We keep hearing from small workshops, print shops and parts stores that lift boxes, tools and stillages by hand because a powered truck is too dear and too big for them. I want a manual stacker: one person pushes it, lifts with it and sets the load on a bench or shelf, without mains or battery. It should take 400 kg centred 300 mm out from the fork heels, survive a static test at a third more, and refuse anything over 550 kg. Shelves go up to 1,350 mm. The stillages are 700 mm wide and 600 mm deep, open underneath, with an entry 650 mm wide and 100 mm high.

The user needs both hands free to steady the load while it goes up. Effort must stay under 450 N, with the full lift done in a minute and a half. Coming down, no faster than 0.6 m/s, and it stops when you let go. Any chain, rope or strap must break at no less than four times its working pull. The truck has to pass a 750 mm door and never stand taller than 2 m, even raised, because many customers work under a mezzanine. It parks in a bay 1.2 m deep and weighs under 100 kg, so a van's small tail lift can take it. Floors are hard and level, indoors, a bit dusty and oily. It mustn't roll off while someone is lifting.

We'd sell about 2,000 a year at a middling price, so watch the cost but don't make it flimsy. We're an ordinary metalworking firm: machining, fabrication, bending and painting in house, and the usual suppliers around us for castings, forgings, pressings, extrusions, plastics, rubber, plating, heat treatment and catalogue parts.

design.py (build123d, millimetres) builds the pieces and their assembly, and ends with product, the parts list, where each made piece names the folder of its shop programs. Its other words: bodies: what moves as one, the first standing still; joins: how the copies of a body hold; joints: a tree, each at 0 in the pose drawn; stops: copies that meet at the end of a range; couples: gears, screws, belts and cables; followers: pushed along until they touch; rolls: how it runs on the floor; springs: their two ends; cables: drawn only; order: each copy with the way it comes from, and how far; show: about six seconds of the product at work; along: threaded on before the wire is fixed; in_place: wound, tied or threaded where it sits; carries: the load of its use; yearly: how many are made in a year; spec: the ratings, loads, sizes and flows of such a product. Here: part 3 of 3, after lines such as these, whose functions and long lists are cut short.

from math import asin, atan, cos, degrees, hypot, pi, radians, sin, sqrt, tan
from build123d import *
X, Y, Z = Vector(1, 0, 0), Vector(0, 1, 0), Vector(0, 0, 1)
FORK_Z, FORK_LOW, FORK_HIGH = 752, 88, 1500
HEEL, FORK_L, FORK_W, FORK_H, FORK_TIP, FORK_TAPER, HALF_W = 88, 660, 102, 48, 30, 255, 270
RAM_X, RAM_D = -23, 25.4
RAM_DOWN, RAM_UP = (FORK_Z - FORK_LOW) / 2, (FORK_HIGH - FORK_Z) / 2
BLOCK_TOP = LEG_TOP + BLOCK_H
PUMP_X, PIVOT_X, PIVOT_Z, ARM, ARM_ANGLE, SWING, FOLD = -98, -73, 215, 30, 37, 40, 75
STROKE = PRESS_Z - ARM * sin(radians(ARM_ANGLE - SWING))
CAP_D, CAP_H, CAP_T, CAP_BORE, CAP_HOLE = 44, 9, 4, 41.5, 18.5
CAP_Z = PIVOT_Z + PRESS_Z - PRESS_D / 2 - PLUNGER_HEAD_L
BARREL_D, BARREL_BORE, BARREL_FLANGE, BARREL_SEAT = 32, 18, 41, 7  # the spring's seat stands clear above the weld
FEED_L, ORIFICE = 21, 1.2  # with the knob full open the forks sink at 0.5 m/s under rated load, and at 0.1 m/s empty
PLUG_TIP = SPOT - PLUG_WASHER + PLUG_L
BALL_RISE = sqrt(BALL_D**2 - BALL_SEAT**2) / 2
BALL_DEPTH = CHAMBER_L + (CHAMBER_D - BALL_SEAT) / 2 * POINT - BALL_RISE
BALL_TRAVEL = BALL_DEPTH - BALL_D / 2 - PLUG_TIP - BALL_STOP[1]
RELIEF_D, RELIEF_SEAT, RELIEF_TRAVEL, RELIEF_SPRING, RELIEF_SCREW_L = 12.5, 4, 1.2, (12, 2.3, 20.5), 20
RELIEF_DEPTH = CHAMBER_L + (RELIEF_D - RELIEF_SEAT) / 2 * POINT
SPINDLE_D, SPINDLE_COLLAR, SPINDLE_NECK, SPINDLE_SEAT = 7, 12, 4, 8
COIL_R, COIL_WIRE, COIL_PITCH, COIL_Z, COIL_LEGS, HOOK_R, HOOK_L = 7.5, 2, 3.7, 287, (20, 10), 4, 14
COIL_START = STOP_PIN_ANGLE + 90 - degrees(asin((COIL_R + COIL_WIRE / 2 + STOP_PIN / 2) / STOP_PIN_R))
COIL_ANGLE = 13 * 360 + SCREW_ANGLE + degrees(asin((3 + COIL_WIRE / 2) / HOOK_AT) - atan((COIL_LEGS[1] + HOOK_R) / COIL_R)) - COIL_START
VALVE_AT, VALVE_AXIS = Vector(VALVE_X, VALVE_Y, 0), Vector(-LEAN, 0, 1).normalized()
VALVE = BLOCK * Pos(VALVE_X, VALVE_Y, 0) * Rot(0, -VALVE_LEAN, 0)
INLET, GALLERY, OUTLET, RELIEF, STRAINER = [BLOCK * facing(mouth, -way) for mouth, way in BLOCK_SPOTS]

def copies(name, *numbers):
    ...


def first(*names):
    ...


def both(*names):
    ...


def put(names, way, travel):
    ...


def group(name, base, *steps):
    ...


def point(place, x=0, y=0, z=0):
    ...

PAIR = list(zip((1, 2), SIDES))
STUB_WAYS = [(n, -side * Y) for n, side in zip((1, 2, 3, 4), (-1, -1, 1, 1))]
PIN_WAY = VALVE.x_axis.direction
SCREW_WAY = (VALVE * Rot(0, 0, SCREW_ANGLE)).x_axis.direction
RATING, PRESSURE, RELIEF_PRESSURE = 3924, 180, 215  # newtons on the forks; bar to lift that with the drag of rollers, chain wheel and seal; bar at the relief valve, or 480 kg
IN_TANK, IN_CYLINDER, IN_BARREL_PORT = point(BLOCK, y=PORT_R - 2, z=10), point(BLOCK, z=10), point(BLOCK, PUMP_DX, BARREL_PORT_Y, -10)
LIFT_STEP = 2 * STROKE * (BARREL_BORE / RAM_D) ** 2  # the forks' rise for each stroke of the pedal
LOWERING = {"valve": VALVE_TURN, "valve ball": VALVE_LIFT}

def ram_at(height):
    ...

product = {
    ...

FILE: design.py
    "springs": [
        {"copy": "Pump spring-1", "from": ["frame", [PUMP_X, 0, BLOCK_TOP + BARREL_SEAT]], "to": ["plunger", [PUMP_X, 0, CAP_Z - CAP_T]]},
        *[{"copy": f"Check spring-{n}", "from": ["frame", point(port, z=-PLUG_TIP)], "to": [body, point(port, z=BALL_RISE - BALL_DEPTH)]}
          for n, port, body in ((1, INLET, "inlet ball"), (2, OUTLET, "outlet ball"))],
        {"copy": "Relief spring-1", "from": ["frame", point(RELIEF, z=SPINDLE_SEAT - RELIEF_DEPTH + RELIEF_SPRING[2])], "to": ["relief", point(RELIEF, z=SPINDLE_SEAT - RELIEF_DEPTH)]},
        {"copy": "Valve spring-1", "from": ["frame", point(VALVE * Rot(0, 0, COIL_START), COIL_R, -COIL_LEGS[0], COIL_Z)],
         "to": ["valve", point(VALVE * Rot(0, 0, COIL_START + COIL_ANGLE), COIL_R, COIL_LEGS[1] + HOOK_R, COIL_Z + COIL_PITCH * COIL_ANGLE / 360 + HOOK_R + HOOK_L)]},
    ],
    "rolls": {"along": X, "wheels": [[f"wheel {n}", f"Tyre-{n}"] for n in (1, 2)] + [[f"caster wheel {n}", f"Caster wheel-{n}"] for n in (1, 2)]},
    "carries": [{"on": both("Fork"), "newtons": RATING}],

    "spec": {
        "size": [1170, 580, 1730], "grams": 95000,
        "loads": [*[{"on": f"Fork-{n}", "newtons": RATING / 2, "way": -Z, "at": [HEEL + 300, side * (HALF_W - FORK_W / 2), FORK_Z]} for n, side in PAIR],
                  {"in": "Pressure tube-1", "bar": PRESSURE}, {"in": "Barrel-1", "bar": PRESSURE}, {"joint": "pedal", "newtons": 700}],
        "work": [{"drive": "pedal", "by": "foot", "out": "plunger", "travel": STROKE, "newtons": PRESSURE / 10 * pi / 4 * BARREL_BORE**2},
                 {"drive": "ram", "by": "fluid", "out": "lift", "travel": FORK_HIGH - FORK_LOW, "newtons": RATING, "rated": RELIEF_PRESSURE / 10 * pi / 4 * RAM_D**2}],
        "flows": [{"of": "hydraulic oil", "bar": bar, "bore": clear, "in": start, "out": end, "open": opened, "shut": dict.fromkeys(opened, 0)} for bar, clear, start, end, opened in (
            (1, 2, IN_TANK, IN_BARREL_PORT, {"inlet": BALL_TRAVEL}), (PRESSURE, 2, IN_BARREL_PORT, IN_CYLINDER, {"outlet": BALL_TRAVEL}),
            (PRESSURE, ORIFICE, IN_CYLINDER, IN_TANK, LOWERING), (RELIEF_PRESSURE, 2, IN_BARREL_PORT, IN_TANK, {"relief": RELIEF_TRAVEL}))],
    },
    # Weldments are coated before anything is fitted to them. Balls coin their own seats, pivots are greased, and the gland and unlocked screws take thread-locker.
    # The cylinder's parts are machined and washed before welding, the pressure tube is leak-tested before the reservoir covers it, and the whole is flushed.
    # The cylinder takes 0.9 l of oil and is bled at the gland, and the relief screw is set against a gauge; the order lists only the pieces
    "order": [
        {"put": first("Cross member")}, put("Peg-1", -Z, 60), put(both("Leg"), X, 70), put(both("Upright"), Z, 50), put(both("Wheel box"), X, 20),
        put("Near bracket-1", -Y, 60), put("Far bracket-1", Y, 60), put(both("Post stop"), -X, 20), put(both("Caster boss"), -X, 20),
        *[step for n, side in PAIR for step in (
            group(f"wheel {n}", f"Wheel hub-{n}", {"put": [f"Tyre-{n}"], "in_place": "poured"},  # injected round the hub in its mould
                  *[put([f"Bearing outer-{k}", f"Bearing inner-{k}"], way, 15) for k, way in ((2 * n - 1, Y), (2 * n, -Y))]),
            put(f"@wheel {n}", Z, 90), put(copies("Shim", 2 * n - 1, 2 * n), Z, 60), put(f"Axle-{n}", side * Y, 60), put(copies("E-clip", 2 * n - 1, 2 * n), Z, 20),
            group(f"guard {n}", f"Toe guard-{2 * n - 1}", put(f"Toe guard-{2 * n}", Y, 20)),
            {"group": f"caster {n}", "steps": [{"put": [f"Caster stem-{n}", f"Caster fork-{n}", f"Caster wheel-{n}"] + first("Brake lever") * (n == 1)},
                                               put(f"@guard {n}", -Z, 90), put(f"Caster bolt-{n}", -Y, 80), put(f"Caster nut-{n}", Y, 20)]},
            put(f"@caster {n}", -Z, 80), put(f"Stem washer-{n}", Z, 25), put(f"Cap nut-{n}", Z, 25))],
        group("pressure tube", "Pressure tube-1", put("Neck-1", Z, 15)),
        group("ram", "Ram-1", put("Ram foot-1", -Z, 20), put("Ram screw-1", -Z, 85)),
        group("gland", "Gland-1", put("Ram seal-1", Z, 35), put("Wear ring-1", -Z, 20), put("Wear ring-2", Z, 25), put("Ram wiper-1", Z, 10)),
        group("pressure roller", "Pressure roller-1", put("Pressure bush-1", Y, 35)),
        group("lever", "Pedal axle-1", put("Pedal lever-1", Z, 20), put("Cross pin-1", X, 40), put("Pedal sleeve-1", -Y, 105)),
        group("rocker", "Rocker stem-1", put("Pedal seat-1", Z, 20), put("Cheek-1", -Y, 20), put("Cheek-2", Y, 20), put("@pressure roller", -X, 40),
              put("Axle-3", -Y, 60), put(copies("E-clip", 5, 6), Z, 20)),
        group("valve core", "Valve core-1", put("Valve seal-1", -VALVE_AXIS, 30)),
        group("cylinder", "Pump block-1", put("@pressure tube", Z, 20), put("Reservoir tube-1", Z, 830), put("Filler boss-1", Y, 15), put("Closing plate-1", Z, 25), put("Barrel-1", Z, 20),
              put("Pivot lug-1", -Y, 20), put("Pivot lug-2", Y, 20), put(both("Ear"), -X, 20), put("Stay-1", -Y, 20), put("Stop pin-1", VALVE_AXIS, 25),
              *[put(f"{name}-{n}", way, 45) for n, way in ((1, -X), (2, Y)) for name in ("Check ball", "Check spring", "Ball stop", "Plug washer", "Plug")],
              *[put(name, -X, 20) for name in ("Plug washer-3", "Plug-3", "Drain plug-1")], *[put(name, -Y, 50) for name in ("Strainer-1", "Plug washer-4", "Plug-4")],
              *[put(f"Relief {name}-1", -Y, 50) for name in ("spindle", "spring", "screw", "washer", "cap")], put("Orifice-1", -Y, 35), put(both("Taper plug"), -Y, 15),
              put("Plug washer-5", VALVE_AXIS, 10), put("Guide pipe-1", VALVE_AXIS, 20),
              put("@ram", Z, 500), put("Gland seal-1", Z, 400), put("@gland", Z, 440),
              put("Pump seal-1", Z, 25), put("Pump wiper-1", Z, 10), put("Pump spring-1", Z, 70), put("Spring cap-1", Z, 15), put("Plunger-1", Z, 75),
              put("@rocker", -X, 70), put("Pivot screw-1", Y, 80), put("Pivot washer-1", -Y, 20), put("Pivot nut-1", -Y, 20),
              put("@lever", Y, 120), put("Circlip-1", -Y, 10), put(first("Detent body", "Detent ball"), Z, 35),
              put("Valve ball-1", VALVE_AXIS, 55), put("@valve core", VALVE_AXIS, 60), put("Collar-1", -Y, 30), put("Valve spring-1", -Y, 40), put("Collar-2", VALVE_AXIS, 20),
              put("Lowering rod-1", VALVE_AXIS, 320), put("Spring pin-1", -PIN_WAY, 20), put(both("Collar screw"), SCREW_WAY, 15),
              put("Knob-1", VALVE_AXIS, 35), put("Spring pin-2", -PIN_WAY, 20), put("Filler washer-1", Y, 10), put("Filler plug-1", Y, 15)),
        put("@cylinder", Z, 30),
        *[group(f"roller {n}", f"Guide roller-{n}", put([f"Needle bearing outer-{n}", f"Needle bearing inner-{n}"], way, 30)) for n, way in STUB_WAYS],
        *[group(f"side {n}", f"Side plate-{n}", put(copies("Roller axle", 2 * n - 1, 2 * n) + copies("Retaining pin", 2 * n - 1, 2 * n), -side * Y, 15)) for n, side in PAIR],
        group("carriage", "Back-1", put("Beam-1", -X, 50), put(both("Gusset"), -X, 50), put("Chain lug-1", -X, 80), put(both("Fork"), X, 20), put("@side 1", -Y, 50), put("@side 2", Y, 50),
              *[put(f"{name}{n}", way, 35) for n, way in STUB_WAYS for name in ("@roller ", "Roller washer-", "Roller screw-")]),
        group("mast", "Guide hoop-1", put(both("Rear post"), -Z, 20), put("Handle-1", -X, 20), put("Tie-1", Y, 20), put("Tie-2", -Y, 20), put("Crossbar-1", Z, 60),
              put("Anchor boss-1", -X, 30), put("Near foot-1", Y, 20), put("Far foot-1", -Y, 20), put(both("Tube plug"), -Z, 20), put("@carriage", -Z, 920)),
        put("@mast", Z, 1300), put(copies("Foot washer", 5, 6, 7, 8), Z, 20), put(copies("Foot bolt", 1, 2, 3, 4), Z, 30), put(copies("Foot washer", 1, 2, 3, 4), -Z, 20), put(copies("Foot nut", 1, 2, 3, 4), -Z, 20),
        put(both("Ear bolt"), -X, 40), put(both("Ear washer"), X, 20), put(both("Ear nut"), X, 20),
        group("chain wheel", "Chain wheel-1", put("Wheel bush-1", Y, 20)),
        put("Yoke-1", Z, 20), put("Yoke screw-1", Y, 10), put("@chain wheel", Z, 70), put("Wheel pin-1", Y, 45),
        *[step for n, side in PAIR for step in (group(f"anchor {n}", f"Anchor-{n}", put(f"Anchor nut-{2 * n - 1}", -Z, 90)), {"put": [f"@anchor {n}"], "path": [Z * 250, X * 250 * side]},
                                            *[{"put": [f"{name}"], "path": [-Z * 110, X * 250 * side]} for name in (f"Anchor nut-{2 * n}", f"Lock nut-{n}")])],
        {"put": both("Chain end"), "in_place": "threaded"},
        put("Cover-1", -Y, 30), put("Cover-2", Y, 30), put("Cover screw-1", -Y, 15), put("Cover screw-2", Y, 15),
    ],
    "show": [
        {"move": {"fold": FOLD}, "seconds": 0.6},
        *[step for n in (1, 2, 3) for step in ({"move": {"pedal": SWING, **ram_at(n * LIFT_STEP / 2)}, "seconds": 0.35}, {"move": {"pedal": 0}, "seconds": 0.3})],
        {"move": ram_at(RAM_UP), "seconds": 1.3},
        {"move": LOWERING, "seconds": 0.3}, {"move": ram_at(-RAM_DOWN), "seconds": 1.8}, {"move": dict.fromkeys(LOWERING, 0), "seconds": 0.3},
    ],
}
